# Product brief: 1.1 kW face-mounted motor

**What and who**
- A totally enclosed, self-cooled three-phase induction motor, four poles, 1.1 kW, without feet.
- For builders of gearboxes, pumps and small machines, who need a drive that bolts straight on.

**Must fit (IEC 90S, face flange FT115)**
- Flange 140 mm, spigot 95 x 3 mm. Four M8 screws enter from the machine, on a 115 mm circle at 45 degrees, up to 12 mm deep.
- Shaft end 24 x 50 mm, its shoulder level with the flange face. Key 8 x 7 x 40 mm, 27 mm over the key, M8 end thread.
- Bolt-on feet may follow: axis 90 mm above the floor.

**Performance**
- 220 V or 380 V, 50 Hz, chosen by the installer with hand tools. Either direction of rotation.
- Continuous duty, slip at full load 10% or less, efficiency class IE1 (75%).
- At the shaft: 700 N radial at mid-length, 200 N thrust either way, 27 N m shocks.
- 20,000 hours without maintenance.

**Surroundings**
- Dusty, hosed-down workshops, -10 to 40 °C, IP55. No finger may reach moving parts.

**Size and connection**
- Body within 180 mm across, 360 mm long with shaft, 135 mm from axis to top. Mass up to 17 kg.
- Supply cable 4 x 1.5 mm², 8 mm across, able to leave in any of four directions.

**Business**
- 30,000 a year, middle price.
- We are an ordinary motor works with machining, presswork, winding, moulding and painting. Our foundries and suppliers cover casting in general-purpose alloys, extrusion, forging, welding, rubber and standard parts.

# The design

**What the ratings ask for**

At 1.1 kW and about 1,390 rpm the shaft gives 1,100 / 145.6 = 7.6 N m. The 27 N m shock is about three and a half times that. The flange and shaft end are fixed, so my freedom lies behind the flange face: 90 mm of radius and about 310 mm of length.

I start with the magnetic core. With 288 turns a phase and a winding factor of 0.96, 220 V at 50 Hz needs 220 / (4.44 x 50 x 288 x 0.96) = 3.6 mWb a pole. I take 36 stator slots with parallel teeth 3.5 mm wide, in a core 100 mm long. Nine teeth a pole then peak at about 1.8 T, and the 12 mm of iron behind the slots carries about 1.5 T. An 80 mm core would save steel, but with the same winding its teeth would need over 2.2 T, deep in saturation. So the core is 100 mm long, 135.2 mm outside and 80 mm in the bore.

Each slot holds 48 wires of 0.8 mm. That is 24 mm² of copper in 67 mm² of slot, loose enough to draw the coils in. At 2.9 A the wire carries 5.8 A/mm².

**The cage and its price**

A brazed copper cage would have much lower losses. But 28 bars and two rings make 56 joints a rotor, or 1.7 million a year. I cast the cage through the rotor stack instead. Our foundries melt general casting alloys, so it is A380, at about 23% of copper's conductivity, and I pay with section: bars of 45 mm² and rings of about 163 mm². A bar carries about 115 A at full load. The cage then loses some 72 W cold and nearly 90 W hot, from 1,190 W crossing the air gap, which is a slip of about 7%. The slots are shut by 0.45 mm bridges, so the stack itself is the mould. The bars are skewed by one stator slot, to even out the torque.

The rotor is 79.4 mm across, so the air gap is 0.3 mm, and centring becomes the main task of the structure.

**A frame that centres and cools**

An extruded finned tube is the obvious rival to a casting. Its section runs the full length, though, so screw lugs reaching 79 mm from the axis would have to be milled away over most of the 150 mm, and the box seat and foot pads would still be missing. At 30,000 a year a die pays for itself. The frame is die-cast A380 from four slides, with fins parallel to each slide's way out and drafted 2 degrees. Bore and end registers are turned in one chucking.

The shields are die-cast too. Their registers are 0.04 mm under the frame's 135 mm bore and their bearing seats 0.02 mm over the ring. Cold, those plays can shift the rotor 0.03 mm. At 95 °C the shields outgrow the bearing rings by another 0.04 mm, which makes it 0.05 mm, a sixth of the gap, before run-out.

The stator is shrunk in 0.2 mm tight, from the fan end, up to a land in the bore. At 95 °C the aluminium has outgrown the steel by about 0.1 mm, so half the grip remains, about 700 N m at a friction of 0.1. At 20 °C the mean hoop stress is 0.2 / 135 x 71,000 = 105 MPa, at -10 °C about 125. The 3.3 mm floor under the terminal box will see more, so creep there needs a test.

About 300 W must leave through roughly 0.13 m² of tube and fins. At 45 W/m²K that is a 50 K rise, or a frame near 90 °C on a hot day. A 136 mm fan with eight straight blades blows along the fins in either direction of rotation. The grille holes are 8 mm square, and the gap at the cowl's mouth is about 9 mm.

**Thrust both ways**

Two 6205 bearings sit 210 mm apart. The simplest arrangement lets a wave washer of about 160 N hold everything forward. A 200 N push toward the fan would beat it: squeezed 0.9 mm for its 160 N, the washer would give another 0.2 mm, and the front bearing would lift off its seat. So the front bearing is fixed: shaft shoulder and circlip hold its inner ring, while the shield and a 4 mm steel retainer hold the outer. The rear ring slides, and the washer only takes out play.

With 700 N at mid-shaft, the front bearing carries 700 x 257.5 / 210 = 860 N. Outward thrust and washer add up to 360 N. The equivalent load is about 1,110 N against a 14 kN rating, which gives 2,000 million turns, or some 24,000 hours.

The shaft is C45. Bending peaks at the front bearing: 700 N on a 47.5 mm arm gives at most 24 MPa in the grinding relief there, 24.4 mm across. Even tripled for notches that is 72 MPa, where C45 stands some 250 in reversed bending; 27 N m adds under 20 MPa of shear. The rotor core is shrunk on 0.05 mm tight, which presses at some 80 MPa and holds about 1,300 N m.

The shaft must also keep the rotor off the stator. Reckoned as 31 mm thick throughout, it bows 0.009 mm at the core under the 700 N and 0.001 mm under the rotor's weight. With the 0.05 mm of play when hot, the rotor is 0.060 mm off centre. The field then pulls it further, with about 13,500 N for each millimetre against the shaft's 53,000 N. That makes 0.060 / (1 - 13.5 / 53) = 0.081 mm, over a quarter of the gap, before run-out.

That pull loads the bearings too. The front one fares worst when the play lies along the 700 N, with the bow against it: (0.050 - 0.009 + 0.001) / (1 - 13.5 / 53) = 0.056 mm, or 760 N at the core. Its share is 760 x 85.5 / 210 = 310 N, so it carries 1,170 N. The equivalent load rises to about 1,285 N and the life falls from 24,000 to some 15,500 hours. The 13,500 N leaves out saturation and the cage's damping, so the true pull is weaker, but I have not worked out by how much.

**Two voltages, four cable directions**

A changeover switch would need room, sealing and a rating of its own for something done once. Six studs on an 18 mm square pitch do it with three links: across the rows for 220 V delta, two of them along one row for 380 V star. Links on neighbouring studs lie 9 mm apart, with ribs between the phases.

The die-cast box sits on four screws on a 56 mm square, so it turns in quarter steps. Toward the machine the cable needs room to turn aside: a bend of four diameters takes 32 + 8 = 40 mm. With a flange shield 32 mm deep, about what its bearing needs, the gland would end 11 mm from the mounting plane. So the shield is 67 mm deep, which leaves 46 mm. Each lead has a 70 mm tail, bowed in a pocket of the frame, to reach its stud in every position. Rubber gaskets 2 mm thick are squeezed to 1.6 mm by metal stops. Under the box those stops are bare and carry the earth to the frame.

**Making the rest**

Core sheets, retainer, links and nameplate are stamped. The cowl is deep-drawn from 0.8 mm steel, which asks for round bends and for holes pierced afterwards. Fan and shaft cap are injection-moulded with draft; the terminal board is compression-moulded BMC, with pockets for the stud heads. Gaskets and slot film are die-cut. Bearings, lip seals, keys, circlips, glands, lugs and screws are standard.

**Assembly**

The stator is lined, wound, wedged, laced with its six leads and varnished, then shrunk into the hot frame. The lead tails go up through the window, and only then are the lugs crimped, because a bent lug won't pass the coil end. The cage is cast into its core, the core is shrunk on the shaft, and the rotor is ground and balanced. Retainer, bearings and circlip follow. The flange shield goes over the front bearing and is screwed to the retainer; this unit enters the frame. Then come rear shield, fan, cowl, box, board, links, lid and cap.

**Check against the brief**

- Flange (140 mm, spigot 95 x 3), shaft end (24 x 50 mm), key (27 mm over it) and M8 threads: met; the face threads are 14 mm deep.
- Size: met. 163 mm across at the nameplate, 359 mm long with the cap on, 122 mm from axis to top, against 180, 360 and 135.
- Mass: about 15 kg, to be weighed. The two cores make up about half.
- Slip: about 7%, to be tested.
- Efficiency: about 1,100 / 1,400 = 79%, to be tested. The alloy cage rules out higher classes, and with them any market that demands those.
- Both voltages, both directions of rotation: met. In star a phase gets 380 / 1.73 = 220 V.
- Radial load, thrust and 27 N m: met by calculation. At 27 N m the key sees 2,250 N on about 96 mm², or 23 MPa, where steel bears 100. Thrust toward the fan puts at most 200 N on three M3 screws, each good for over 1,000.
- 20,000 hours: not surely met. Bearing fatigue allows some 24,000 hours without the field's pull, but only 15,500 with play and pull at their worst. Unless a sum with saturation and damping gives 20,000, the front bearing must become a 6305, rated at 22 kN, with a wider seat and retainer. Grease and seal lips are to be tested.
- Continuous duty at 40 °C, and cold at -10 °C: to be tested.
- IP55: to be tested. The shield registers seal by close fit alone; if they leak, they need sealing compound or O-rings, which the model lacks.
- Finger safety: met once the flange is on its machine; every opening to the fan is under 12 mm.
- Cable in four directions: met to both sides and toward the fan, not yet shown toward the machine. There the cable has 46 mm to turn in and needs 40 mm. The gland may thus be 6 mm longer with the cable in it than the 23 mm drawn, and that length must still be checked; if it is more, a shorter gland is needed. The shortest core bends at a little under two diameters, and the earth lug may need pliers.
- Feet: provided for. The lowest point is 81 mm below the axis, and eight pads have M6 threads. Only 2.7 mm of metal is left between those holes and the bore. The feet are still to be designed, and the model has none. The front pads lie 116 mm behind the shaft's shoulder and the front foot holes of a 90S at 56 mm, so the feet must reach 60 mm forward. How stiff that arm must be, and what the M6 threads then carry, has to be worked out.
- Price: not costed. Lacing and sleeving the leads stays handwork.

design.py (build123d, millimetres) builds the pieces and their assembly, and ends with product, the parts list, where each made piece names the folder of its shop programs. Its other words: bodies: what moves as one, the first standing still; joins: how the copies of a body hold; joints: a tree, each at 0 in the pose drawn; loose: taken away before the rest moves; flexible: thin and springy; order: each copy with the way it comes from, and how far; show: about six seconds of the product at work; stands: false if it is held, hung or bolted down; mounted: what a wall, door or bench holds; in_place: wound, tied or threaded where it sits; yearly: how many are made in a year; spec: the ratings, loads, sizes and flows of such a product; harnesses: wires and cables with their ends, holds and runs, cut to length. Part 1 of 2:

FILE: design.py
"""Three-phase cage motor: IEC frame 90S, B14 face flange, four poles, 1.1 kW.

The flange face is y = 0 and the shaft points to -y. Pieces on the motor's axis are
drawn with z toward the fan and y up; those of the terminal box with z up.
"""
from math import copysign, cos, pi, radians, sin, sqrt, tan

from build123d import *


# IEC 60072 flange FT115 and shaft end, with a DIN 6885 key
FLANGE_D, SPIGOT_D, SPIGOT_H = 140, 95, 3
FLANGE_PCD, FACE_ANGLES = 115, (45, 135, 225, 315)
END_D, END_L = 24, 50
END_TAP, END_DRILL, END_BORE, END_CENTRE = 19, 25, (8.4, 6), 12.2  # centre hole DIN 332-2 D M8
KEY_W, KEY_H, KEY_L, KEY_SUNK, KEY_Y = 8, 7, 40, 4, -25
KEY_TIGHT = 0.03  # keyways are P9

# Frame: tube, fins, pads for loose feet, nameplate, screw lugs
FRAME_Y, FRAME_L, FRAME_R = 67, 150, 71  # far enough back for a cable to turn between gland and machine
BORE_D, BORE_DRAFT = 135, 0.8
LAND_D, LAND_L, LAND_RAMP = 134, 10, 2  # the stator goes in from the fan end, up to this land in the bore
REAR_Y = FRAME_Y + FRAME_L
FINS, FIN_PITCH, FIN_T, FIN_DRAFT = 5, 9, 1.9, 2
FIN_ROOT, FIN_ROUND, FIN_SLOPE, FIN_STEP_Z = 14, 0.7, 4, 99
SIDE_FIN_0, SIDE_FIN_R, TOP_FIN_0, TOP_FIN_R = 4.5, 79, 6, 78
EDGE_FIN_R, FRONT_FIN_R, LOW_FIN_R = 76.5, 76, 74.5
PAD_ZS, PAD_W, PAD_HOLE_Y, PAD_RECESS_D, PAD_SUNK = (49, 99), 15, 48, 11, 1
PAD_X, PAD_STEP, PAD_TOP = 67, 55, 66
# A solid pad is too thick to die-cast: it stands clear of the next fin, and is cored from the side, where water runs out
PAD_FOOT, NICHE, NICHE_DEPTH = 38, (7, 5), 10.5
PLATE_X, PLATE_Y, PLATE_Z, PLATE_PITCH, PLATE_BOSS = 79.5, -SIDE_FIN_0, FRAME_L / 2, 70, (9, 5.5)
PLATE_L, PLATE_W, PLATE_T, PLATE_CORNER = 80, 36, 0.8, 2
PLATE_HOLE, RIVET_D = 2.4, 2
SCREW_R, SCREW_ANGLES, LUG_L, EAR_T = 72.5, (30, 150, 270), 16, 13
SIDE_EAR = [(55, 42.5), (65.5, 42), (72, 32), (70.5, 29.5), (62, 29)]
FOOT_EAR = [(-8, -68.5), (-7.4, -77), (-4, -79), (4, -79), (7.4, -77), (8, -68.5)]

# Shields
RECESS_D, HUB_D, HUB_Y, FLOOR_Y, FLOOR_R = 89, 47, 3, 11, 33
RIBS, RIB_T, RIB_Y = 8, 1.8, 6.5
NOTCH_R, NOTCH_AT = 7.5, 74
CHUCK_PAD_R, CHUCK_PAD_W, CHUCK_PAD_Y = 38.5, 8, 2
HUB_SCREW_R, HUB_SCREW_ANGLES, HUB_SCREW_Y = 30, (102, 236, 349), 13  # each lies beside a rib
COWL_SCREW_Y, COWL_SCREW_ANGLES, GUIDE_ANGLES = 227, (90, 210, 330), (0, 180)
FLANGE_T, SHIELD_IN_R, BOSS_R = 6, 65, 30.5
REGISTER_D, REGISTER_L = BORE_D - 0.04, 4
LEAD_IN = 0.5  # chamfer of spigot, registers and bearing seats
REAR_WALL_Z, REAR_HUB_Z, REAR_T, POST_L = 14, 35, 4, 16

# Bearings 6205-2Z, lip seals DIN 3760 AS 25 x 40 x 7, wave washer and retainer
BEARING_D, BEARING_OD, BEARING_W = 25, 52, 15
FRONT_BEARING_Y, REAR_BEARING_Y = 15, 225
WAVE_GAP, WAVE_FREE, WAVE_T = 2, 2.9, 0.6
SEAT_D, RELIEF_D, RELIEF_L = BEARING_OD + 0.02, 44, 2
SEAL_OD, SEAL_W, SEAL_MOUTH_D = 40, 7, 40.7  # each seal goes in from inside, through a lead-in of 20 degrees
GUARD_D, GUARD_T = 30, 2  # the hub's end wall stops the seal and keeps jets off it
FRONT_SEAL_Y, REAR_SEAL_Z = HUB_Y + GUARD_T, REAR_HUB_Z - GUARD_T
RETAINER_Y, RETAINER_OD, RETAINER_T = FRONT_BEARING_Y + BEARING_W, 72, 4
RETAINER_ID, RETAINER_RECESS = 32.5, (45, 1)  # the shaft centres it for its screws; the recess clears the inner ring
BOSS_Y = RETAINER_Y - 0.2  # short of the outer ring, so that the retainer clamps the ring
SEAL_RING = (3.5, 6, 1)  # DIN 7603, under each retainer screw

# Stator: four poles, 288 turns a phase, 220 V in delta or 380 V in star, 1500 rpm at 50 Hz
CORE_Y, CORE_L, SHEET = 97, 100, 0.5
STATOR_D = BORE_D + 0.2  # shrunk into the frame at 200 C; still 0.1 tight when the frame runs at 95 C
STATOR_BORE, AIR_GAP = 80, 0.3
SLOTS, TOOTH, MOUTH, SLOT_R0, SLOT_CENTRE = 36, 3.5, 2.2, 41, 52.7
SLOT_LEAN = pi / SLOTS
FILM, LINER_OUT, WEDGE_T, WEDGE_CENTRE, WEDGE_END = 0.25, 3, 0.5, 42.3, 45.5
COIL_GAP, COIL_L, COIL_R0, COIL_R1, COIL_ROUND = 4, 20, 46, 61, 3
COIL_GROUPS, BARRIER_L, BARRIER_AT, BARRIER_TURN = 6, 37, (45.5, 23.5), 7
LACES, LACE_W, LACE_T = SLOTS // 2, 2, 0.5
CONDUCTORS, WIRE, AMPS, VOLTS = 48, 0.8, 2.9, 220

# Rotor
ROTOR_D, ROTOR_BORE, BARS, SKEW = STATOR_BORE - 2 * AIR_GAP, 32, 28, 360 / SLOTS
# Deep bars and heavy rings give about 1,400 rpm in die-casting alloy (23% IACS), for want of pure aluminium
BAR_TOP, BAR_FOOT = (37.1, 2.15), (24, 0.7)  # place and radius of a bar's two round edges
RING_R0, RING_R1, RING_T = 18.5, 39.4, 8
STIRRERS, STIRRER, STIRRER_L, STIRRER_DRAFT = 7, (12, 3), 10, 2.5

# Shaft, fan, DIN 6885 key 6 x 6, DIN 471 circlips 20 and 25 x 1.2
JOURNAL_D, SHOULDER_D, CORE_SEAT_D = BEARING_D + 0.01, 31, ROTOR_BORE + 0.05
TRACK_D = BEARING_D - 0.05  # under the seals, so that the bearings pass without scoring it
COLLAR_D, COLLAR_L = 34, 6
UNDERCUT_W, UNDERCUT, CHAMFER = 2, 0.3, 0.4
TAIL_D, TAIL_Y, TAIL_PILOT, TAIL_CENTRE = 20, 286, (3.15, 6), 6.7  # centre hole DIN 332 A
FAN_Y, FAN_D, FAN_HUB_L, FAN_HUB_D = 255, 136, 26, 26
FAN_WALL, FAN_DISH, BLADES, BLADE_H = 2.5, 10, 8, 34
FAN_KEY, FAN_KEY_L, FAN_KEY_SUNK, FAN_KEY_Y = 6, 18, 3.5, FAN_Y + 13
CLIP_Y, CLIP_T, GROOVE_W, FAN_GROOVE_D, FRONT_GROOVE_D = FAN_Y + FAN_HUB_L, 1.2, 1.3, 19, 23.9

# Cowl
COWL_Y, COWL_L, COWL_R, COWL_T, COWL_BEND = 219, 88, 81, 0.8, 5
COWL_LINE = [(COWL_R, 16), (79.5, 41), (77.5, 46), (75.5, 71), (58, COWL_L)]  # radius and place of each bend
GRILLE_HOLE, GRILLE_CORNER, GRILLE_PITCH, GRILLE_R = 8, 1, 10.5, 49
COWL_HOLE, POST_R = 5, COWL_R - COWL_T - 0.3  # room for paint and an oval cowl
HEIGHT = COWL_R  # of the axis above the floor

# Terminal box; BOX_Z, SEAT_TOP and LID_Z are above the axis, the other heights above the box's underside
BOX_Y, BOX_Z, BOX_H = 115, 78.5, 33
BOX_W, BOX_CORNER, BOX_WALL = 85, 13, 3
RIM_W, RIM_H, RIM_CORNER, BAND_W, BAND_H = 87, 4, 2.5, 86, 2.5
GASKET_T, GASKET_GAP = 2, 1.6  # metal stops set the squeeze to a fifth
STOP_D, BOX_GASKET_W, LID_GASKET = 8.2, 71, (RIM_W, 16.5, 2)
SEAT_W, SEAT_TOP, SEAT_Z = 68, BOX_Z - GASKET_GAP, BOX_Y - FRAME_Y
BOX_ROOM = (BOX_W - 2 * BOX_WALL + 1, 14, 4)  # width, corner, radius
POCKET, BOX_SCREWS = (62, 47), 56
SILL_Y, SILL_ROUND = 95.5, 2.5  # the pocket's floor ends in a round sill; before it lies the leads' window, deburred after boring
LID_Z, LID_W, LID_T, SKIRT_H, LID_SCREWS = BOX_Z + BOX_H + GASKET_GAP, 90, 3, 2, 76
PANEL_FOOT, PANEL_TOP, PANEL_H = (79, 11.5), (70, 10), 6  # width and corner
GLAND_X, GLAND_YS, GLAND_Z, GLAND_BOSS_D = 46, (-13, 13), 15, 21  # for glands M16 x 1.5

# Terminals
BOARD_Z, BOARD_W, BOARD_L, BOARD_T, BOARD_SUNK, BOARD_SEAT = 8, 32, 52, 10, 4, 4.5
STUD_PITCH, LINK_W, LINK_T, LINK_HOLE = 18, 9, 0.8, 4.3
FENCE_X, FENCE_T, FENCE_HIGH, FENCE_LOW = (5.5, 22), 3, 9, 3  # ribs between the phases; the star links cross the low ones
LUG_T, LUG_REACH, LUG_DROP, LUG_D = 0.8, 9, 9, 3.6
FLOOR_WINDOW, GASKET_WINDOW, FLOOR_WINDOW_X = (14, 46), (12, 44), STUD_PITCH / 2 + LUG_REACH
EARTH_Y, EARTH_H, EARTH_PAD, EARTH_CHEEK = -34, 13, (10, 14), (1.8, 3)

# Stator leads, by their studs (IEC 60034-8): colour; the stitches that hold it, in degrees from the top toward the glands;
# its y on the coil end; its length from there to the sleeve's end; its x on the sill; the y of its bow
LEADS = {
    "W2": ("orange", (-95, -75, -55, -35), 89.5, 40, 14, 111),
    "U2": ("red", (-75, -55, -35), 86, 45, 10, 123),
    "V2": ("violet", (-55, -35, -15), 82.5, 31, 6, 131),
    "U1": ("brown", (85, 65, 45, 25), 89.5, 29, 14, 111),
    "V1": ("black", (65, 45, 25), 86, 34, 10, 123),
    "W1": ("grey", (45, 25), 82.5, 38, 6, 131),
}
LEAD_WIRE, SLEEVE_D = "0.75 mm2 silicone 600 V", 2.8
LEAD_R = COIL_R1 + 2  # side by side on the coil end, the leads clear the hot frame as the stator goes in
JOINT_AHEAD, JOINT_LEAN = 15, 10  # degrees before its first stitch, and off the tangent, at which a lead comes out of the coil end
JOINT_L, STITCH_L = 15, round(2 * pi * LEAD_R / LACES)  # lengths to the first stitch, and from one to the next
SLEEVE_END_Y, POCKET_LEAD_R = 103, FRAME_R + 2.5
LEAD_TAIL, BOW_R = 70, 7  # enough to crimp each lug outside the frame, and to lift it off its stud whichever way the box is turned

# Shaft cap
CAP_WALL, CAP_END, CAP_HOLE, CAP_DISC_D = 1.6, 1.5, 9, 41
CAP_DRAFT, CAP_KEY_TOP = 0.5, 15.7
CAP_BORE = END_D - 0.3  # at the shut end, where it stretches over the shaft

# ISO fasteners by thread: pitch; socket head d, key; pan head d, height; hexagon flats, head, nut; washer bore, d, t
PITCH = {3: 0.5, 4: 0.7, 5: 0.8, 6: 1, 8: 1.25, 16: 1.5}
TAP_DRILL, CLEAR = {3: 2.5, 4: 3.3, 5: 4.2, 6: 5, 8: 6.8, 16: 14.5}, {3: 3.4, 4: 4.5, 5: 5.5}
SOCKET, PAN = {3: (5.5, 2.5), 5: (8.5, 4)}, {4: (8, 3.1), 5: (9.5, 3.7)}
HEX_AF, HEX_H, NUT_H = 7, 2.8, 3.2
WASHER, WASHER_T, SPRING_T = {4: (4.3, 9), 5: (5.3, 10)}, 0.8, 0.5  # ISO 7089; DIN 137 and 6798 pressed flat

UP = (Align.CENTER, Align.CENTER, Align.MIN)
DOWN = (Align.CENTER, Align.CENTER, Align.MAX)
FLIP, OUTWARD = Rot(180, 0, 0), Rot(0, 90, 0)


def polar(r, angle, z=0):
    return (r * cos(radians(angle)), r * sin(radians(angle)), z)


def square(pitch):
    return [(x * pitch / 2, y * pitch / 2) for x in (-1, 1) for y in (-1, 1)]


def hole(at, along, d=None, depth=0, tap=None, tap_depth=0, **more):
    """A drilled hole; a tapped one is drilled 2.5 pitches past its thread."""
    if not tap:
        return dict(at=at, along=along, d=d, depth=depth)
    return dict(at=at, along=along, d=TAP_DRILL[tap], depth=tap_depth + 2.5 * PITCH[tap], tap=tap, tap_depth=tap_depth, pitch=PITCH[tap], **more)


# W2, U2, V2 on the left and U1, V1, W1 by the glands; the links lie across, in delta
STUDS = [(x * STUD_PITCH / 2, y * STUD_PITCH) for x in (-1, 1) for y in (-1, 0, 1)]
BOARD_SCREWS = [(0, -STUD_PITCH / 2), (0, STUD_PITCH / 2)]
PLATE_BOSSES = [PLATE_Z - PLATE_PITCH / 2, PLATE_Z + PLATE_PITCH / 2]
PADS = [Pos(0, 0, z) * Rot(*turn) for z in PAD_ZS for turn in ((0, 0, 0), (0, 0, 180), (0, 180, 0), (180, 0, 0))]
PAD_HOLES = [hole((x * (PAD_X - PAD_SUNK), y * PAD_HOLE_Y, z), (-x, 0, 0), tap=6, tap_depth=10, countersink=6.6) for x, y in square(2) for z in PAD_ZS]
LUG_HOLES = [hole(polar(SCREW_R, a, z), (0, 0, way), tap=5, tap_depth=LUG_L + 2) for a in SCREW_ANGLES for z, way in ((0, 1), (FRAME_L, -1))]
SEAT_HOLES = [hole((x, SEAT_TOP, SEAT_Z + z), (0, -1, 0), tap=5, tap_depth=9.5) for x, z in square(BOX_SCREWS)]
RIVET_HOLES = [hole((-PLATE_X, PLATE_Y, z), (1, 0, 0), RIVET_D, 6) for z in PLATE_BOSSES]
FRAME_HOLES = PAD_HOLES + LUG_HOLES + SEAT_HOLES + RIVET_HOLES
FACE_HOLES = [hole(polar(FLANGE_PCD / 2, a), (0, 0, 1), tap=8, tap_depth=14, countersink=8.6) for a in FACE_ANGLES]
FRONT_EAR_HOLES = [hole(polar(SCREW_R, a, FRAME_Y), (0, 0, -1), CLEAR[5], EAR_T + 0.5) for a in SCREW_ANGLES]
HUB_HOLES = [hole(polar(HUB_SCREW_R, a, BOSS_Y), (0, 0, -1), CLEAR[3], BOSS_Y - HUB_SCREW_Y + 1) for a in HUB_SCREW_ANGLES]
FLANGE_HOLES = FACE_HOLES + FRONT_EAR_HOLES + HUB_HOLES
REAR_EAR_HOLES = [hole(polar(SCREW_R, a), (0, 0, 1), CLEAR[5], EAR_T + 0.5) for a in SCREW_ANGLES]
REAR_HOLES = REAR_EAR_HOLES + [hole(polar(POST_R, a, COWL_SCREW_Y - REAR_Y), polar(-1, a), tap=4, tap_depth=10) for a in COWL_SCREW_ANGLES]
GLAND_HOLES = [hole((GLAND_X, y, GLAND_Z), (-1, 0, 0), tap=16, tap_depth=10) for y in GLAND_YS]
EARTH_HOLE = hole((0, EARTH_Y, EARTH_H), (0, 0, -1), tap=4, tap_depth=8)
BOX_HOLES = [
    *GLAND_HOLES,
    *[hole((x, y, BOX_H), (0, 0, -1), tap=4, tap_depth=RIM_H + BAND_H + 1.5) for x, y in square(LID_SCREWS)],
    *[hole((x, y, BOARD_Z), (0, 0, -1), tap=4, tap_depth=BOARD_Z + 1.5) for x, y in BOARD_SCREWS],
    EARTH_HOLE,
]
RETAINER_HOLES = [hole(polar(HUB_SCREW_R, a), (0, 0, 1), tap=3, tap_depth=RETAINER_T + 1) for a in HUB_SCREW_ANGLES]
END_HOLE = hole((0, 0, -END_L), (0, 0, 1), tap=8, tap_depth=END_TAP) | {"depth": END_DRILL}
END_COUNTERBORE, TAIL_HOLE = hole((0, 0, -END_L), (0, 0, 1), *END_BORE), hole((0, 0, TAIL_Y), (0, 0, -1), *TAIL_PILOT)
COIL_ENDS = [Pos(0, 0, -COIL_GAP) * FLIP, Pos(0, 0, CORE_L + COIL_GAP)]
BARRIERS = [end * Rot(0, 0, BARRIER_TURN + i * 360 / COIL_GROUPS) * Pos(*BARRIER_AT, COIL_L / 2) * Plane.YZ.location for end in COIL_ENDS for i in range(COIL_GROUPS)]
GRILLE = [(i * GRILLE_PITCH, j * GRILLE_PITCH) for i in range(-5, 6) for j in range(-5, 6) if sqrt(i * i + j * j) * GRILLE_PITCH < GRILLE_R]


def turned(points, rounded=(), radius=0, leads=()):
    """A solid of revolution about z through (r, z) points, some of them rounded or chamfered."""
    with BuildPart() as solid:
        with BuildSketch(Plane.XZ) as section:
            Polygon(*points, align=None)
            if rounded:
                fillet([section.vertices().sort_by_distance(p)[0] for p in rounded], radius)
            if leads:
                chamfer([section.vertices().sort_by_distance(p)[0] for p in leads], LEAD_IN)
        revolve(axis=Axis.Z)
    return solid.part


def drilled(holes):
    """What drills and taps take out; threads are plain, at the major diameter."""
    cuts = []
    for h in holes:
        r, depth = h["d"] / 2, h["depth"]
        mouth = [(h["tap"] / 2, 0), (h["tap"] / 2, h["tap_depth"]), (r, h["tap_depth"])] if "tap" in h else [(r, 0)]
        if "countersink" in h:
            mouth[:1] = [(h["countersink"] / 2, 0), (h["tap"] / 2, (h["countersink"] - h["tap"]) / 2)]
        cuts.append(Plane(h["at"], z_dir=h["along"]) * turned([(0, 0), *mouth, (r, depth), (0, depth + r / tan(radians(59)))]))
    return cuts


def octagon(width, corner, radius=0):
    with BuildSketch() as outline:
        Rectangle(width, width)
        chamfer(outline.vertices(), corner)
        if radius:
            fillet(outline.vertices(), radius)
    return outline.sketch


def ears():
    """Outline of the three screw lugs, the same on frame and shields."""
    with BuildSketch() as outline:
        for points in (SIDE_EAR[::-1], [(-x, y) for x, y in SIDE_EAR], FOOT_EAR):
            Polygon(*points, align=None)
    return outline.sketch


def cored(holes, depth):
    """Tapered leads that the die's pins leave for the drill."""
    pin = lambda r: turned([(0, -1), (r, -1), (r - (depth + 1) * tan(radians(1.5)), depth), (0, depth)])
    return [Plane(h["at"], z_dir=h["along"]) * pin(h["d"] / 2 - 0.15) for h in holes]


def finned_section():
    """Five fins to each side of each slide, parallel to its way out."""
    tops = [(TOP_FIN_0 + i * FIN_PITCH, EDGE_FIN_R if i == FINS - 1 else TOP_FIN_R) for i in range(FINS)]
    sides = [(SIDE_FIN_0 + i * FIN_PITCH, SIDE_FIN_R - (i == FINS - 1)) for i in range(FINS)]
    with BuildSketch() as section:
        Circle(FRAME_R)
        for turn, fins in ((0, tops), (90, sides), (180, tops), (270, sides)):
            for x, r in fins:
                root = FIN_T + 2 * FIN_ROOT * tan(radians(FIN_DRAFT))
                with Locations(*[Rot(0, 0, turn) * Pos(s * x, sqrt(r**2 - x**2)) for s in (-1, 1)]):
                    Trapezoid(root, FIN_ROOT, 90 - FIN_DRAFT, align=(Align.CENTER, Align.MAX))
        fillet(section.vertices().filter_by(lambda v: abs(v.Y) > 0.1), FIN_ROUND)
    return section.sketch


def niche():
    """What a side slide cores out of a pad's upper step."""
    with BuildPart() as room:
        with BuildSketch(Plane((PAD_STEP + 0.5, PAD_STEP + 0.5, 0), x_dir=(0, 0, 1), z_dir=(-1, 0, 0))):
            RectangleRounded(*NICHE, 1.5, align=(Align.CENTER, Align.MIN))
        extrude(amount=NICHE_DEPTH, taper=2)
    return room.part


def foot_pad():
    """A stepped pad for a loose foot, drafted toward both of the slides that meet on it."""
    with BuildPart() as pad:
        with BuildSketch():
            edge = TOP_FIN_0 + (FINS - 1) * FIN_PITCH - 2.5
            Polygon((58, PAD_FOOT - 0.3), (PAD_X, PAD_FOOT), (PAD_X, PAD_STEP), (PAD_STEP + 0.4, PAD_STEP + 0.4), (PAD_STEP, PAD_TOP), (edge + 0.4, PAD_TOP), (edge, 56), align=None)
        extrude(amount=PAD_W, both=True)
        add(turned([(60, -PAD_W / 2 - 1), (90, -PAD_W / 2 + 0.3), (90, PAD_W / 2 - 0.3), (60, PAD_W / 2 + 1)]), mode=Mode.INTERSECT)
        with Locations(Plane((PAD_X - PAD_SUNK, PAD_HOLE_Y, 0), z_dir=(1, 0, 0))):
            Cone(PAD_RECESS_D / 2, PAD_RECESS_D / 2 + 0.2, PAD_SUNK + 1, align=UP, mode=Mode.SUBTRACT)
        add(niche(), mode=Mode.SUBTRACT)
    return pad.part


def cast_bore(stock):
    """Two drafted cores that meet in the middle of the frame."""
    r, middle = BORE_D / 2 - stock, FRAME_L / 2
    return turned([(0, -stock), (r, -stock), (r - middle * tan(radians(BORE_DRAFT)), middle), (r, FRAME_L + stock), (0, FRAME_L + stock)])


def make_frame(stock=0):
    """With stock: the casting, before it is turned and drilled."""
    r, front, back, top = BORE_D / 2, -stock, FRAME_L + stock, SIDE_FIN_R + 1
    seat = Plane((0, SEAT_TOP, SEAT_Z), x_dir=(1, 0, 0), z_dir=(0, -1, 0))
    with BuildPart() as lugs:
        extrude(ears().moved(Pos(0, 0, front)), LUG_L + 2, dir=(0, 0, 1))
        add(turned([(60, front), (top, front), (top, LUG_L - 0.5), (60, LUG_L + 0.5)]), mode=Mode.INTERSECT)
    with BuildPart() as lowered:  # the top fins are lower before and behind the box
        add(turned([(FRONT_FIN_R, front), (top, front), (top, FIN_STEP_Z + 7), (LOW_FIN_R, FIN_STEP_Z), (LOW_FIN_R, SEAT_Z), (FRONT_FIN_R, SEAT_Z)]))
        Box(SEAT_W + 6, top, FRAME_L, align=(Align.CENTER, Align.MIN, Align.MIN), mode=Mode.INTERSECT)
    with BuildPart() as ends:  # top and bottom fins begin square; the other ends slope
        add(turned([(60, 0.5), (top, 1.5), (top, SEAT_Z), (60, SEAT_Z)]))
        Box(2 * (TOP_FIN_0 + FINS * FIN_PITCH), 2 * top, FRAME_L, align=UP, mode=Mode.INTERSECT)
        add(turned([(0, front), (FRAME_R + 1, front), (FRAME_R + 1.1, 0.3), (top, FIN_SLOPE), (top, FRAME_L - FIN_SLOPE),
                    (FRAME_R + 1.1, FRAME_L - 0.3), (FRAME_R + 1, back), (0, back)]))
    with BuildPart() as pocket:  # a cross, which leaves the four screw bosses; its front arm opens into the bore
        for size, start in ((POCKET, 0), (POCKET[::-1], SILL_Y - FRAME_Y)):
            with BuildSketch(seat):
                RectangleRounded(*size, 2)
            extrude(amount=18, taper=2.5)
            sill = (FRAME_R - 0.2, start)
            add(turned([(0, start - 4), sill, (sill[0], FRAME_L), (0, FRAME_L)], [sill], SILL_ROUND), mode=Mode.SUBTRACT)
    with BuildPart() as frame:
        extrude(finned_section().moved(Pos(0, 0, front)), back - front, dir=(0, 0, 1))
        add(ends.part, mode=Mode.INTERSECT)
        add(lowered.part, mode=Mode.SUBTRACT)
        with BuildSketch(seat):
            RectangleRounded(SEAT_W + 2, SEAT_W + 1, 3)
        extrude(amount=18, taper=-2)
        add(pocket.part, mode=Mode.SUBTRACT)
        with Locations(Location(), Pos(0, 0, FRAME_L) * Rot(0, 180, 0)):
            add(lugs.part)
        pad = foot_pad()
        with Locations(*PADS):
            add(pad)
        with BuildSketch(*[Plane((s * PLATE_X, PLATE_Y, z), x_dir=(0, 0, 1), z_dir=(-s, 0, 0)) for s in (-1, 1) for z in PLATE_BOSSES]):
            SlotOverall(*PLATE_BOSS)
        extrude(amount=10, taper=-2)
        if stock:
            add([cast_bore(stock), *cored(PAD_HOLES, 12.5), *cored(LUG_HOLES, 11), *cored(SEAT_HOLES, 11)], mode=Mode.SUBTRACT)
        else:
            stop = CORE_Y - FRAME_Y
            land = [(r, stop - LAND_L - LAND_RAMP), (LAND_D / 2, stop - LAND_L), (LAND_D / 2, stop), (r, stop)]
            add(turned([(0, 0), (r + CHAMFER, 0), (r, CHAMFER), *land, (r, FRAME_L - CHAMFER), (r + CHAMFER, FRAME_L), (0, FRAME_L)]), mode=Mode.SUBTRACT)
            add(drilled(FRAME_HOLES), mode=Mode.SUBTRACT)
    return frame.part


def seal_seat(wall, mouth, end, stock):
    """(r, z) from the seal's lead-in at mouth, down its seat to the wall that stops it, and out to the hub's end."""
    s, draft, inward = stock, stock * 0.6, copysign(1, mouth - wall)
    seal, guard = SEAL_OD / 2 - s, GUARD_D / 2 - s
    return [(SEAL_MOUTH_D / 2 - s, mouth + inward * s), (seal, wall + inward * SEAL_W), (seal - draft, wall + inward * s), (guard, wall + inward * s), (guard - draft, end)]


def make_flange_shield(stock=0):
    s, draft = stock, stock * 0.6
    seat, spigot, register = SEAT_D / 2 - s, SPIGOT_D / 2 + s, REGISTER_D / 2 + s
    relief = FRONT_BEARING_Y - RELIEF_L
    recess = [(HUB_D / 2, HUB_Y), (HUB_D / 2 + 0.5, FLOOR_Y), (FLOOR_R, FLOOR_Y), (RECESS_D / 2 - 0.2, 0)]
    inside = [(SHIELD_IN_R - 1.4, FLANGE_T), (RECESS_D / 2, FLANGE_T), (FLOOR_R + 2, FRONT_BEARING_Y), (BOSS_R + 0.6, FRONT_BEARING_Y)]
    leads = spigot_end, register_end, seat_mouth = [(spigot, -SPIGOT_H - s), (register, FRAME_Y + REGISTER_L), (seat, BOSS_Y + s)]
    with BuildPart() as shield:
        add(turned([
            *recess, (RECESS_D / 2, -SPIGOT_H - s), spigot_end, (spigot + draft, -s), (FLANGE_D / 2, -s),
            (FRAME_R, FRAME_Y + s), (register + draft, FRAME_Y + s), register_end, (SHIELD_IN_R, FRAME_Y + REGISTER_L),
            *inside, (BOSS_R, BOSS_Y + s), seat_mouth, (seat - draft, FRONT_BEARING_Y + s), (RELIEF_D / 2 - s, FRONT_BEARING_Y + s),
            (RELIEF_D / 2 - s - draft, relief + s), *seal_seat(FRONT_SEAL_Y, relief, HUB_Y, s)], recess + inside, 1, () if stock else leads))
        with BuildSketch(Plane.XY.offset(FRAME_Y + s)):
            add(ears())
            Circle(FRAME_R - 2.5, mode=Mode.SUBTRACT)
        extrude(amount=-EAR_T - s, taper=1.5)
        with Locations(*[polar(NOTCH_AT, a, FRAME_Y - EAR_T) for a in SCREW_ANGLES]):
            Cone(NOTCH_R + 0.1, NOTCH_R - 0.5, FRAME_Y - EAR_T + 1, align=DOWN, mode=Mode.SUBTRACT)
        with BuildSketch(Plane.XY.offset(RIB_Y)):
            with PolarLocations((HUB_D / 2 + CHUCK_PAD_R - 1) / 2, RIBS):
                Rectangle(CHUCK_PAD_R - HUB_D / 2 + 1, RIB_T)
        extrude(amount=FLOOR_Y - RIB_Y + 0.3, taper=-3)
        with BuildSketch(Plane.XY.offset(CHUCK_PAD_Y)):
            with PolarLocations(CHUCK_PAD_R + 2.5, 3, SCREW_ANGLES[0]):
                Rectangle(5, CHUCK_PAD_W)
        extrude(amount=4, taper=-5)
        with BuildSketch(Plane.XY.offset(FLANGE_T - 1)):  # bosses of the flange holes
            with PolarLocations(FLANGE_PCD / 2, 4, FACE_ANGLES[0]):
                Polygon((-7.5, -3.5), (-3.5, -7.5), (2, -7.5), (8.6, -3.8), (8.6, 3.8), (2, 7.5), (-3.5, 7.5), (-7.5, 3.5), align=None)
        extrude(amount=17, taper=1.5)
        with BuildSketch(Plane.XY.offset(BOSS_Y + s)):
            with Locations(*[polar(HUB_SCREW_R + 0.4, a) for a in HUB_SCREW_ANGLES]):
                Circle(3.6)
        extrude(amount=-BEARING_W - s - 0.5, taper=-2)
        with Locations(*[polar(HUB_SCREW_R, a, HUB_SCREW_Y) for a in HUB_SCREW_ANGLES]):
            Cone(3.5, 3.3, 3, align=DOWN, mode=Mode.SUBTRACT)
        add(cored(FACE_HOLES, 17) + cored(FRONT_EAR_HOLES, EAR_T - 2) if stock else drilled(FLANGE_HOLES), mode=Mode.SUBTRACT)
    return shield.part


def make_rear_shield(stock=0):  # under the cowl
    s, draft = stock, stock * 0.6
    seat, register = SEAT_D / 2 - s, REGISTER_D / 2 + s
    mouth, floor, back = REAR_BEARING_Y - REAR_Y - 1, REAR_BEARING_Y - REAR_Y + BEARING_W + WAVE_GAP, REAR_WALL_Z + 7
    inside = [(BOSS_R + 0.6, back - REAR_T), (58, back - REAR_T), (SHIELD_IN_R - 0.6, REAR_WALL_Z - 3)]
    outside = [(61, back), (BOSS_R + 0.4, back), (BOSS_R, floor + REAR_T), (HUB_D / 2 + 0.8, floor + REAR_T)]
    leads = seat_mouth, register_end = [(seat, mouth), (register, -REGISTER_L)]
    with BuildPart() as shield:
        add(turned([
            *seal_seat(REAR_SEAL_Z, floor, REAR_HUB_Z, s)[::-1], (seat - draft, floor - s), seat_mouth, (BOSS_R, mouth), *inside,
            (SHIELD_IN_R, -REGISTER_L), register_end, (register + draft, -s), (FRAME_R, -s), (FRAME_R - 0.8, REAR_WALL_Z - 1),
            *outside, (HUB_D / 2 + 0.5, REAR_HUB_Z)], inside + outside, 1.5, () if stock else leads))
        with BuildSketch(Plane.XY.offset(-s)):
            add(ears())
            Circle(FRAME_R - 2.5, mode=Mode.SUBTRACT)
        extrude(amount=EAR_T + s, taper=1.5)
        with Locations(*[polar(NOTCH_AT, a, EAR_T) for a in SCREW_ANGLES]):
            Cone(NOTCH_R - 0.5, NOTCH_R, 10, align=UP, mode=Mode.SUBTRACT)
        with BuildPart():  # three posts carry the cowl; two lower ones back it against knocks
            with BuildSketch(Plane.XY.offset(-s)):
                with Locations(*[Rot(0, 0, a) * Pos(POST_R - 4, 0) for a in COWL_SCREW_ANGLES]):
                    Rectangle(15, 8.5)
                with Locations(*[Rot(0, 0, a) * Pos(POST_R - 6.1, 0) for a in GUIDE_ANGLES]):
                    Rectangle(11.2, 5)
            extrude(amount=POST_L + s, taper=1.5)
            with BuildSketch(Plane.XY.offset(REAR_WALL_Z - 3)):
                with Locations(*[Rot(0, 0, a) * Pos(SHIELD_IN_R + 2.5, 0) for a in COWL_SCREW_ANGLES]):
                    Rectangle(5, 7.5)
                with Locations(*[Rot(0, 0, a) * Pos(SHIELD_IN_R + 2.5, 0) for a in GUIDE_ANGLES]):
                    Rectangle(5, 4)
            extrude(amount=POST_L - REAR_WALL_Z + 3, taper=1.5)
            add(turned([(0, -s), (POST_R, -s), (POST_R - 0.15, POST_L), (0, POST_L)]), mode=Mode.INTERSECT)
        with BuildSketch(Plane.XY.offset(back - REAR_T - 5)):
            with PolarLocations(46.5, 6):
                Rectangle(35, 2.4)
        extrude(amount=5.2, taper=-3)
        add(cored(REAR_EAR_HOLES, EAR_T - 2) if stock else drilled(REAR_HOLES), mode=Mode.SUBTRACT)
    return shield.part


def make_retainer():
    with BuildPart() as retainer:
        with BuildSketch():
            Circle(RETAINER_OD / 2)
            Circle(RETAINER_ID / 2, mode=Mode.SUBTRACT)
        extrude(amount=RETAINER_T)
        Cylinder(RETAINER_RECESS[0] / 2, RETAINER_RECESS[1], align=UP, mode=Mode.SUBTRACT)
        add(drilled(RETAINER_HOLES), mode=Mode.SUBTRACT)
    return retainer.part


def slot(inset=0, start=SLOT_R0, centre=SLOT_CENTRE):
    """The room on +x between two parallel teeth, smaller by inset: flat at start, round about centre."""
    r = centre * sin(SLOT_LEAN) - TOOTH / 2 - inset
    x, y = centre - r * sin(SLOT_LEAN), r * cos(SLOT_LEAN)
    neck = y - (x - start) * tan(SLOT_LEAN)
    with BuildSketch() as outline:
        with BuildLine():
            Polyline((x, y), (start, neck), (start, -neck), (x, -y))
            ThreePointArc((x, -y), (centre + copysign(r, centre - start), 0), (x, y))
        make_face()
    return outline.sketch


def make_stator_core(stock=0):
    with BuildPart() as core:
        with BuildSketch():
            Circle(STATOR_D / 2 + stock)
            Circle(STATOR_BORE / 2, mode=Mode.SUBTRACT)
            with PolarLocations(0, SLOTS):
                add(slot(), mode=Mode.SUBTRACT)
            with PolarLocations(SLOT_R0, SLOTS):
                Rectangle(4, MOUTH, mode=Mode.SUBTRACT)
        extrude(amount=CORE_L)
    return core.part


def make_liner():
    """Its legs run up under the tooth tips."""
    with BuildPart() as liner:
        with BuildSketch(Plane.XY.offset(-LINER_OUT)):
            add(slot())
            add(slot(FILM), mode=Mode.SUBTRACT)
        extrude(amount=CORE_L + 2 * LINER_OUT)
    return liner.part


def make_wedge():
    """A polyester U that bears on the tooth tips and laps 3 mm inside each leg of the liner."""
    with BuildPart() as wedge:
        with BuildSketch(Plane.XY.offset(-LINER_OUT)):
            add(slot(FILM, WEDGE_END, WEDGE_CENTRE))
            add(slot(FILM + WEDGE_T, WEDGE_END, WEDGE_CENTRE), mode=Mode.SUBTRACT)
        extrude(amount=CORE_L + 2 * LINER_OUT)
    return wedge.part


def make_barrier():
    """Lies aslant through a coil end, between the coil groups of two phases."""
    with BuildPart() as barrier:
        with BuildSketch():
            RectangleRounded(BARRIER_L, COIL_L, 2)
        extrude(amount=FILM)
    return barrier.part


def make_winding():
    """The room that 36 coil sides and two flared ends fill; the sleeved joints lie inside it"""
    reach = COIL_GAP + 6
    corners = [(COIL_R0, 0), (COIL_R1, 0), (COIL_R1, COIL_L), (COIL_R0, COIL_L)]
    with BuildPart() as winding:
        with BuildSketch(Plane.XY.offset(-reach)):
            with PolarLocations(0, SLOTS):
                add([slot(FILM, WEDGE_END), slot(FILM + WEDGE_T, WEDGE_CENTRE)])
        extrude(amount=CORE_L + 2 * reach)
        with Locations(*COIL_ENDS):
            add(turned([(0, 0), (WEDGE_CENTRE - 0.5, 0), (COIL_R0 + 3, reach), (0, reach)]), mode=Mode.SUBTRACT)
            add(turned(corners, corners, COIL_ROUND))
        with Locations(*BARRIERS):
            Box(BARRIER_L, COIL_L, FILM, align=UP, mode=Mode.SUBTRACT)
    return winding.part


def bars():
    """The rotor's shut slots, skewed by one stator slot."""
    with BuildSketch() as section:
        (x0, r0), (x1, r1) = BAR_FOOT, BAR_TOP
        with BuildLine():
            Line((x0, -r0), (x1, -r1))
            ThreePointArc((x1, -r1), (x1 + r1, 0), (x1, r1))
            Line((x1, r1), (x0, r0))
            ThreePointArc((x0, r0), (x0 - r0, 0), (x0, -r0))
        make_face()
    bar = Solid.extrude_linear_with_rotation(section.face(), (0, 0, 0), (0, 0, CORE_L), SKEW)
    return [bar.rotate(Axis.Z, i * 360 / BARS) for i in range(BARS)]


def make_rotor_core(stock=0):
    """With stock: the stack as it stands in the cage's die."""
    with BuildPart() as core:
        with BuildSketch():
            Circle(ROTOR_D / 2 + stock)
            Circle(ROTOR_BORE / 2 - stock, mode=Mode.SUBTRACT)
        extrude(amount=CORE_L)
        add(bars(), mode=Mode.SUBTRACT)
    return core.part


def end_rings():
    """The cage's two rings, with blades that stir the air. Each rotor is balanced by drilling into them."""
    with BuildPart() as ring:
        add(turned([(RING_R0, 0), (RING_R1, 0), (RING_R1 - 0.3, RING_T), (RING_R0 + 0.6, RING_T)]))
        with BuildSketch(Plane.XY.offset(RING_T)):
            with PolarLocations((RING_R0 + RING_R1) / 2, STIRRERS):
                RectangleRounded(*STIRRER, 1)
        extrude(amount=STIRRER_L, taper=STIRRER_DRAFT)
    return [place * ring.part for place in (Pos(0, 0, CORE_L), FLIP)]


def make_cage():
    with BuildPart() as cage:
        add(bars())
        add(end_rings())
    return cage.part


# The shaft's steps from the drive end: diameter, and where each ends
SHAFT_STEPS = [(END_D, 0), (JOURNAL_D, RETAINER_Y), (SHOULDER_D, CORE_Y), (CORE_SEAT_D, CORE_Y + CORE_L), (COLLAR_D, CORE_Y + CORE_L + COLLAR_L),
               (SHOULDER_D, REAR_BEARING_Y), (JOURNAL_D, FAN_Y), (TAIL_D, TAIL_Y)]
# Grinding reliefs at the shoulders, and the circlips' grooves: diameter, start, width
SHAFT_GROOVES = [(END_D - 2 * UNDERCUT, -UNDERCUT_W, UNDERCUT_W), (FRONT_GROOVE_D, FRONT_BEARING_Y - GROOVE_W, GROOVE_W),
                 (BEARING_D - 2 * UNDERCUT, RETAINER_Y - UNDERCUT_W, UNDERCUT_W), (ROTOR_BORE - 2 * UNDERCUT, CORE_Y + CORE_L - UNDERCUT_W, UNDERCUT_W),
                 (BEARING_D - 2 * UNDERCUT, REAR_BEARING_Y, UNDERCUT_W), (FAN_GROOVE_D, CLIP_Y, GROOVE_W)]
# The seals' tracks: start, end
SHAFT_TRACKS = [(0, FRONT_BEARING_Y - GROOVE_W), (REAR_BEARING_Y + BEARING_W + 1, FAN_Y)]
# Lead-ins by the step's diameter and the place: smallest diameter, length; the rear seal's is to DIN 3760
SHAFT_LEADS = {(END_D, -END_L): (22, 1), (JOURNAL_D, 0): (24.7, 0.5), (CORE_SEAT_D, CORE_Y): (CORE_SEAT_D - 2 * CHAMFER, CHAMFER),
               (JOURNAL_D, FAN_Y): (22.5, -3.5), (TAIL_D, TAIL_Y): (TAIL_D - 2 * CHAMFER, -CHAMFER)}
# Keyways: middle, length, width, height of the floor
KEYWAYS = [(KEY_Y, KEY_L + 0.2, KEY_W - KEY_TIGHT, END_D / 2 - KEY_SUNK), (FAN_KEY_Y, FAN_KEY_L + 0.2, FAN_KEY - KEY_TIGHT, TAIL_D / 2 - FAN_KEY_SUNK)]


def make_shaft():
    with BuildPart() as shaft:
        start = -END_L
        for d, end in SHAFT_STEPS:
            with Locations((0, 0, start)):
                Cylinder(d / 2, end - start, align=UP)
            start = end
        for (d, z), (foot, length) in SHAFT_LEADS.items():
            add(turned([(foot / 2, z), (d - foot / 2, z), (d - foot / 2, z + 2 * length)]), mode=Mode.SUBTRACT)
        for d, z, w in SHAFT_GROOVES + [(TRACK_D, z0, z1 - z0) for z0, z1 in SHAFT_TRACKS]:
            add(turned([(d / 2, z), (COLLAR_D, z), (COLLAR_D, z + w), (d / 2, z + w)]), mode=Mode.SUBTRACT)
        for z, length, width, floor in KEYWAYS:
            with BuildSketch(Plane((0, floor, z), x_dir=(0, 0, 1), z_dir=(0, 1, 0))):
                SlotOverall(length, width)
            extrude(amount=KEY_H, mode=Mode.SUBTRACT)
        for h, mouth in ((END_HOLE, END_CENTRE), (TAIL_HOLE, TAIL_CENTRE)):  # seats of 60 degrees
            with Locations(Plane(h["at"], z_dir=h["along"])):
                Cone(mouth / 2, 0, mouth / 2 / tan(radians(30)), align=UP, mode=Mode.SUBTRACT)
        add(drilled([END_HOLE, END_COUNTERBORE, TAIL_HOLE]), mode=Mode.SUBTRACT)
    return shaft.part


def make_fan():
    hub, rim, keyway = FAN_HUB_D / 2, FAN_D / 2, TAIL_D / 2 + FAN_KEY - FAN_KEY_SUNK + 0.3
    bore, waist = TAIL_D / 2 - 0.045, FAN_DISH + 1
    with BuildPart() as fan:
        with BuildSketch():
            with PolarLocations((hub + rim - 2) / 2, BLADES, 180 / BLADES):
                Rectangle(rim - hub, FAN_WALL)
        extrude(amount=BLADE_H, taper=0.8)
        add(turned([(0, 0), (rim, 0), (rim, 1), (hub, FAN_DISH + 1), (0, FAN_DISH + 1)]), mode=Mode.SUBTRACT)
        add(turned([(0, FAN_HUB_L - 2), (hub + 2, FAN_HUB_L - 2), (hub + 18, BLADE_H), (0, BLADE_H)]), mode=Mode.SUBTRACT)
        add(turned([(hub - 1, FAN_DISH), (hub, FAN_DISH), (rim, 0), (rim - 0.05, FAN_WALL), (hub, FAN_DISH + FAN_WALL), (hub - 1, FAN_DISH + FAN_WALL)]))
        add(turned([(0, 0), (hub, 0), (hub + 0.3, waist), (hub, FAN_HUB_L), (0, FAN_HUB_L)]))
        for length in (-waist, FAN_HUB_L - waist):  # the keyway and its wall, drafted both ways from the dish
            with BuildSketch(Plane.XY.offset(waist)):
                Rectangle(FAN_KEY + 2 * FAN_WALL, keyway + FAN_WALL + 0.3, align=(Align.CENTER, Align.MIN))
            extrude(amount=length, taper=1)
            with BuildSketch(Plane.XY.offset(waist)):
                Rectangle(FAN_KEY, keyway, align=(Align.CENTER, Align.MIN))
            extrude(amount=length, taper=-0.6, mode=Mode.SUBTRACT)
        add(turned([(0, 0), (bore + 0.1, 0), (bore, waist - 2.5), (bore, waist + 2.5), (bore + 0.13, FAN_HUB_L), (0, FAN_HUB_L)]), mode=Mode.SUBTRACT)
    return fan.part


def cowl_form(inset=0):
    """The cowl as a solid, smaller all round by inset."""
    with BuildPart() as form:
        with BuildSketch(Plane.XZ) as section:
            Polygon((-COWL_R, -10), (COWL_R, -10), *COWL_LINE, *[(-r, z) for r, z in COWL_LINE[::-1]], align=None)
            fillet(section.vertices().filter_by_position(Axis.Y, 1, COWL_L), COWL_BEND)
            if inset:
                offset(amount=-inset)
            split(bisect_by=Plane.YZ)
        revolve(axis=Axis.Z)
    return form.part


def make_cowl():
    with BuildPart() as cowl:
        add(cowl_form())
        add(cowl_form(COWL_T), mode=Mode.SUBTRACT)
        split(bisect_by=Plane.XY)
        with BuildSketch(Plane.XY.offset(COWL_L)):
            with Locations(*GRILLE):
                RectangleRounded(GRILLE_HOLE, GRILLE_HOLE, GRILLE_CORNER)
        extrude(amount=-3, mode=Mode.SUBTRACT)
        with Locations(*[Plane(polar(COWL_R, a, COWL_SCREW_Y - COWL_Y), z_dir=polar(1, a)) for a in COWL_SCREW_ANGLES]):
            Cylinder(COWL_HOLE / 2, 4, mode=Mode.SUBTRACT)
    return cowl.part

def make_box(cast=False):
    with BuildPart() as box:
        with BuildSketch(Plane.XY.offset(BOX_H - RIM_H - BAND_H)):
            add(octagon(BOX_W + 0.4, BOX_CORNER, 7))
        extrude(amount=RIM_H + BAND_H - BOX_H, taper=1)
        fillet(box.edges().group_by(Axis.Z)[0], 1.5)
        for top, width, height in ((BOX_H - RIM_H, BAND_W, BAND_H), (BOX_H, RIM_W, RIM_H)):
            with BuildSketch(Plane.XY.offset(top)):
                RectangleRounded(width, width, RIM_CORNER)
            extrude(amount=-height, taper=2)
        with Locations(*[Plane(h["at"], z_dir=(1, 0, 0)) for h in GLAND_HOLES]):
            Cone(GLAND_BOSS_D / 2 + 0.3, GLAND_BOSS_D / 2, 5, align=DOWN)
        with BuildPart(mode=Mode.SUBTRACT) as room:
            with BuildSketch(Plane.XY.offset(BOX_H)):
                add(octagon(*BOX_ROOM))
            extrude(amount=BOX_WALL - BOX_H, taper=1.5)
            fillet(room.edges().group_by(Axis.Z)[0], 1)
        with Locations(*[(x, y, 1) for x, y in BOARD_SCREWS]):
            Cone(4.6, 4.2, BOARD_Z - 1, align=UP)
        with BuildSketch(Plane((0, EARTH_Y, EARTH_H))):  # the earth lug lies between the wall and a cheek
            RectangleRounded(*EARTH_PAD, 1)
        extrude(amount=1 - EARTH_H, taper=-2)
        with BuildSketch(Plane((0, EARTH_Y + EARTH_PAD[1] / 2, EARTH_H))):
            RectangleRounded(EARTH_PAD[0], EARTH_CHEEK[0], 0.8, align=(Align.CENTER, Align.MAX))
        extrude(amount=EARTH_CHEEK[1], taper=3)
        with BuildSketch():
            with GridLocations(2 * FLOOR_WINDOW_X, 1, 2, 1):
                RectangleRounded(*FLOOR_WINDOW, 3)
        extrude(amount=BOX_WALL, taper=-3, mode=Mode.SUBTRACT)
        with Locations(*[(x, y, -GASKET_GAP) for x, y in square(BOX_SCREWS)]):  # bare stops that earth the frame
            Cone(STOP_D / 2 - 0.05, STOP_D / 2, GASKET_GAP, align=UP)
            Cone(CLEAR[5] / 2, CLEAR[5] / 2 + 0.15, GASKET_GAP + BOX_WALL, align=UP, mode=Mode.SUBTRACT)
        with Locations(*[Plane(h["at"], z_dir=(1, 0, 0)) for h in GLAND_HOLES]):
            Cone(6.4, 6.7, 4.5, align=DOWN, mode=Mode.SUBTRACT)
        add(cored([EARTH_HOLE], 8) if cast else drilled(BOX_HOLES), mode=Mode.SUBTRACT)
    return box.part


def make_lid():
    wall = 2.5
    with BuildPart() as lid:
        with BuildSketch(Plane.XY.offset(-SKIRT_H)):
            RectangleRounded(LID_W + 0.4, LID_W + 0.4, 3.5)
        extrude(amount=SKIRT_H + LID_T, taper=2)
        fillet(lid.edges().group_by(Axis.Z)[-1], 1)
        for z, size in ((LID_T, PANEL_FOOT), (LID_T + PANEL_H, PANEL_TOP)):
            with BuildSketch(Plane.XY.offset(z)):
                add(octagon(*size))
        loft(ruled=True)
        fillet(lid.edges().group_by(Axis.Z)[-1], 1)
        for z, (width, corner) in ((0, PANEL_FOOT), (LID_T + PANEL_H - wall, PANEL_TOP)):
            with BuildSketch(Plane.XY.offset(z)):
                add(octagon(width - wall, corner))
        loft(ruled=True, mode=Mode.SUBTRACT)
        fillet(lid.edges().filter_by_position(Axis.Z, LID_T + PANEL_H - wall - 0.01, LID_T + PANEL_H - wall + 0.01), 1)
        with BuildSketch():  # the gasket's recess leaves a stop at each corner
            add(octagon(RIM_W + 0.4, *LID_GASKET[1:]))
        extrude(amount=-GASKET_GAP, taper=-3, mode=Mode.SUBTRACT)
        with BuildSketch(Plane.XY.offset(-GASKET_GAP)):
            RectangleRounded(RIM_W + 0.7, RIM_W + 0.7, RIM_CORNER)
        extrude(amount=GASKET_GAP - SKIRT_H, taper=-3, mode=Mode.SUBTRACT)
        with Locations(*[(x, y, -GASKET_GAP) for x, y in square(LID_SCREWS)]):
            Cone(CLEAR[4] / 2 + 0.15, CLEAR[4] / 2, LID_T + GASKET_GAP, align=UP, mode=Mode.SUBTRACT)
    return lid.part


def make_box_gasket():  # its windows pass the crimped lugs, and their lips keep the leads off the cast edges
    with BuildPart() as sheet:
        with BuildSketch():
            RectangleRounded(BOX_GASKET_W, BOX_GASKET_W, RIM_CORNER)
            with Locations(*square(BOX_SCREWS)):
                Circle(STOP_D / 2 + 0.2, mode=Mode.SUBTRACT)
            with GridLocations(2 * FLOOR_WINDOW_X, 1, 2, 1):
                RectangleRounded(*GASKET_WINDOW, 3, mode=Mode.SUBTRACT)
        extrude(amount=GASKET_T)
    return sheet.part


def make_lid_gasket():  # glued into the lid, inside its screws
    with BuildPart() as sheet:
        with BuildSketch():
            add(octagon(*LID_GASKET))
            add(octagon(*BOX_ROOM), mode=Mode.SUBTRACT)
        extrude(amount=GASKET_T)
    return sheet.part


def make_board():
    with BuildPart() as board:
        with BuildSketch():
            RectangleRounded(BOARD_W, BOARD_L, 4)
        extrude(amount=BOARD_T, taper=1.5)
        for side, height in ((1, FENCE_HIGH), (-1, FENCE_LOW)):
            with BuildSketch():
                with Locations(*[(side * sum(FENCE_X) / 2, y) for _, y in BOARD_SCREWS]):
                    RectangleRounded(FENCE_X[1] - FENCE_X[0], FENCE_T, 1)
            extrude(amount=BOARD_T + height, taper=1.5)
        with BuildSketch(Plane.XY.offset(BOARD_SUNK)):
            with Locations(*STUDS):
                RegularPolygon(HEX_AF / 2 + 0.1, 6, major_radius=False)
        extrude(amount=-BOARD_SUNK, taper=-1, mode=Mode.SUBTRACT)
        with Locations(*STUDS, *BOARD_SCREWS):
            Cone(2.3, 2.1, BOARD_T, align=UP, mode=Mode.SUBTRACT)
        with Locations(*[(x, y, BOARD_T) for x, y in BOARD_SCREWS]):
            Cone(4.7, 4.9, BOARD_T - BOARD_SEAT, align=DOWN, mode=Mode.SUBTRACT)
    return board.part


def make_link():
    with BuildPart() as link:
        with BuildSketch():
            SlotCenterToCenter(STUD_PITCH, LINK_W)
            with GridLocations(STUD_PITCH, 1, 2, 1):
                Circle(LINK_HOLE / 2, mode=Mode.SUBTRACT)
        extrude(amount=LINK_T)
    return link.part


def make_nameplate():
    with BuildPart() as plate:
        with BuildSketch():
            RectangleRounded(PLATE_L, PLATE_W, PLATE_CORNER)
            with GridLocations(PLATE_PITCH, 1, 2, 1):
                Circle(PLATE_HOLE / 2, mode=Mode.SUBTRACT)
        extrude(amount=PLATE_T)
    return plate.part


def cap_form(wall, z0, z1):
    """Shaft and key, larger by wall, opening toward the motor."""
    r = CAP_BORE / 2 + wall
    with BuildPart() as form:
        with BuildSketch(Plane.XY.offset(z0)):
            Rectangle(KEY_W + 2 * wall, CAP_KEY_TOP + wall, align=(Align.CENTER, Align.MIN))
        extrude(amount=z1 - z0, taper=-CAP_DRAFT)
        with Locations((0, 0, z0)):
            Cone(r, r + (z1 - z0) * tan(radians(CAP_DRAFT)), z1 - z0, align=UP)
    return form.part


def make_cap():
    with BuildPart() as cap:
        add(cap_form(CAP_WALL, -CAP_END, END_L - 1))
        fillet(cap.edges().group_by(Axis.Z)[0], 0.8)
        neck, top = CAP_BORE / 2 + CAP_WALL, END_L - 0.5
        add(turned([(0, top - CAP_WALL - 2), (neck, top - CAP_WALL - 2), (neck + 2, top - CAP_WALL), (CAP_DISC_D / 2 - 0.1, top - CAP_WALL), (CAP_DISC_D / 2, top), (0, top)]))
        room = cap_form(0, 0, END_L)
        add(room.fillet(0.4, room.edges().group_by(Axis.Z)[0]), mode=Mode.SUBTRACT)
        Cone(CAP_HOLE / 2, CAP_HOLE / 2 + 0.1, CAP_END, align=DOWN, mode=Mode.SUBTRACT)
    return cap.part


# Bought parts


def ring(bore, outside, height):
    return turned([(bore / 2, 0), (outside / 2, 0), (outside / 2, height), (bore / 2, height)])


def make_bearing_ring(outer):
    """The outer ring stands with its two shields and its row of balls, which runs in the inner ring's groove."""
    r0, r1 = (17.1, BEARING_OD / 2) if outer else (BEARING_D / 2, 16.8)
    with BuildPart() as race:
        add(ring(2 * r0, 2 * r1, BEARING_W))
        fillet(race.edges().filter_by(GeomType.CIRCLE).group_by(SortBy.RADIUS)[-1 if outer else 0], 1)
        if outer:
            with Locations((0, 0, 0), (0, 0, BEARING_W)):
                Cylinder(22.2, 1, mode=Mode.SUBTRACT)
        with Locations((0, 0, BEARING_W / 2)):
            Torus((BEARING_D + BEARING_OD) / 4, 3.97 if outer else 4, mode=Mode.ADD if outer else Mode.SUBTRACT)
    return race.part


def make_lacing(leads=()):
    """One cord, stitched round a coil end at every second tooth. A hitch round each lead keeps its pull off the joint."""
    middle, width = (COIL_R0 + COIL_R1) / 2, COIL_R1 - COIL_R0
    hitch = Plane.XZ.offset(-LACE_W / 2) * ring(SLEEVE_D, SLEEVE_D + 2 * LACE_T, LACE_W)
    with BuildPart() as stitch:
        with BuildSketch(Plane.XZ):
            RectangleRounded(width + 2 * LACE_T, COIL_L + 2 * LACE_T, 1.5 + LACE_T)
            RectangleRounded(width, COIL_L, 1.5, mode=Mode.SUBTRACT)
        extrude(amount=LACE_W / 2, both=True)
    with BuildPart() as lacing:
        with Locations((0, 0, COIL_L / 2)), PolarLocations(middle, LACES, 180 / SLOTS):
            add(stitch.part)
        with Locations((0, 0, COIL_L)):
            add(ring(2 * middle - LACE_W, 2 * middle + LACE_W, LACE_T))
        for _, stitches, y, *_ in leads:  # the front coil end is flipped, so its top lies at 270 degrees
            with Locations(*[Rot(0, 0, 270 - a) * Pos(LEAD_R, 0, CORE_Y - COIL_GAP - y) for a in stitches]):
                add(hitch)
    return lacing.part
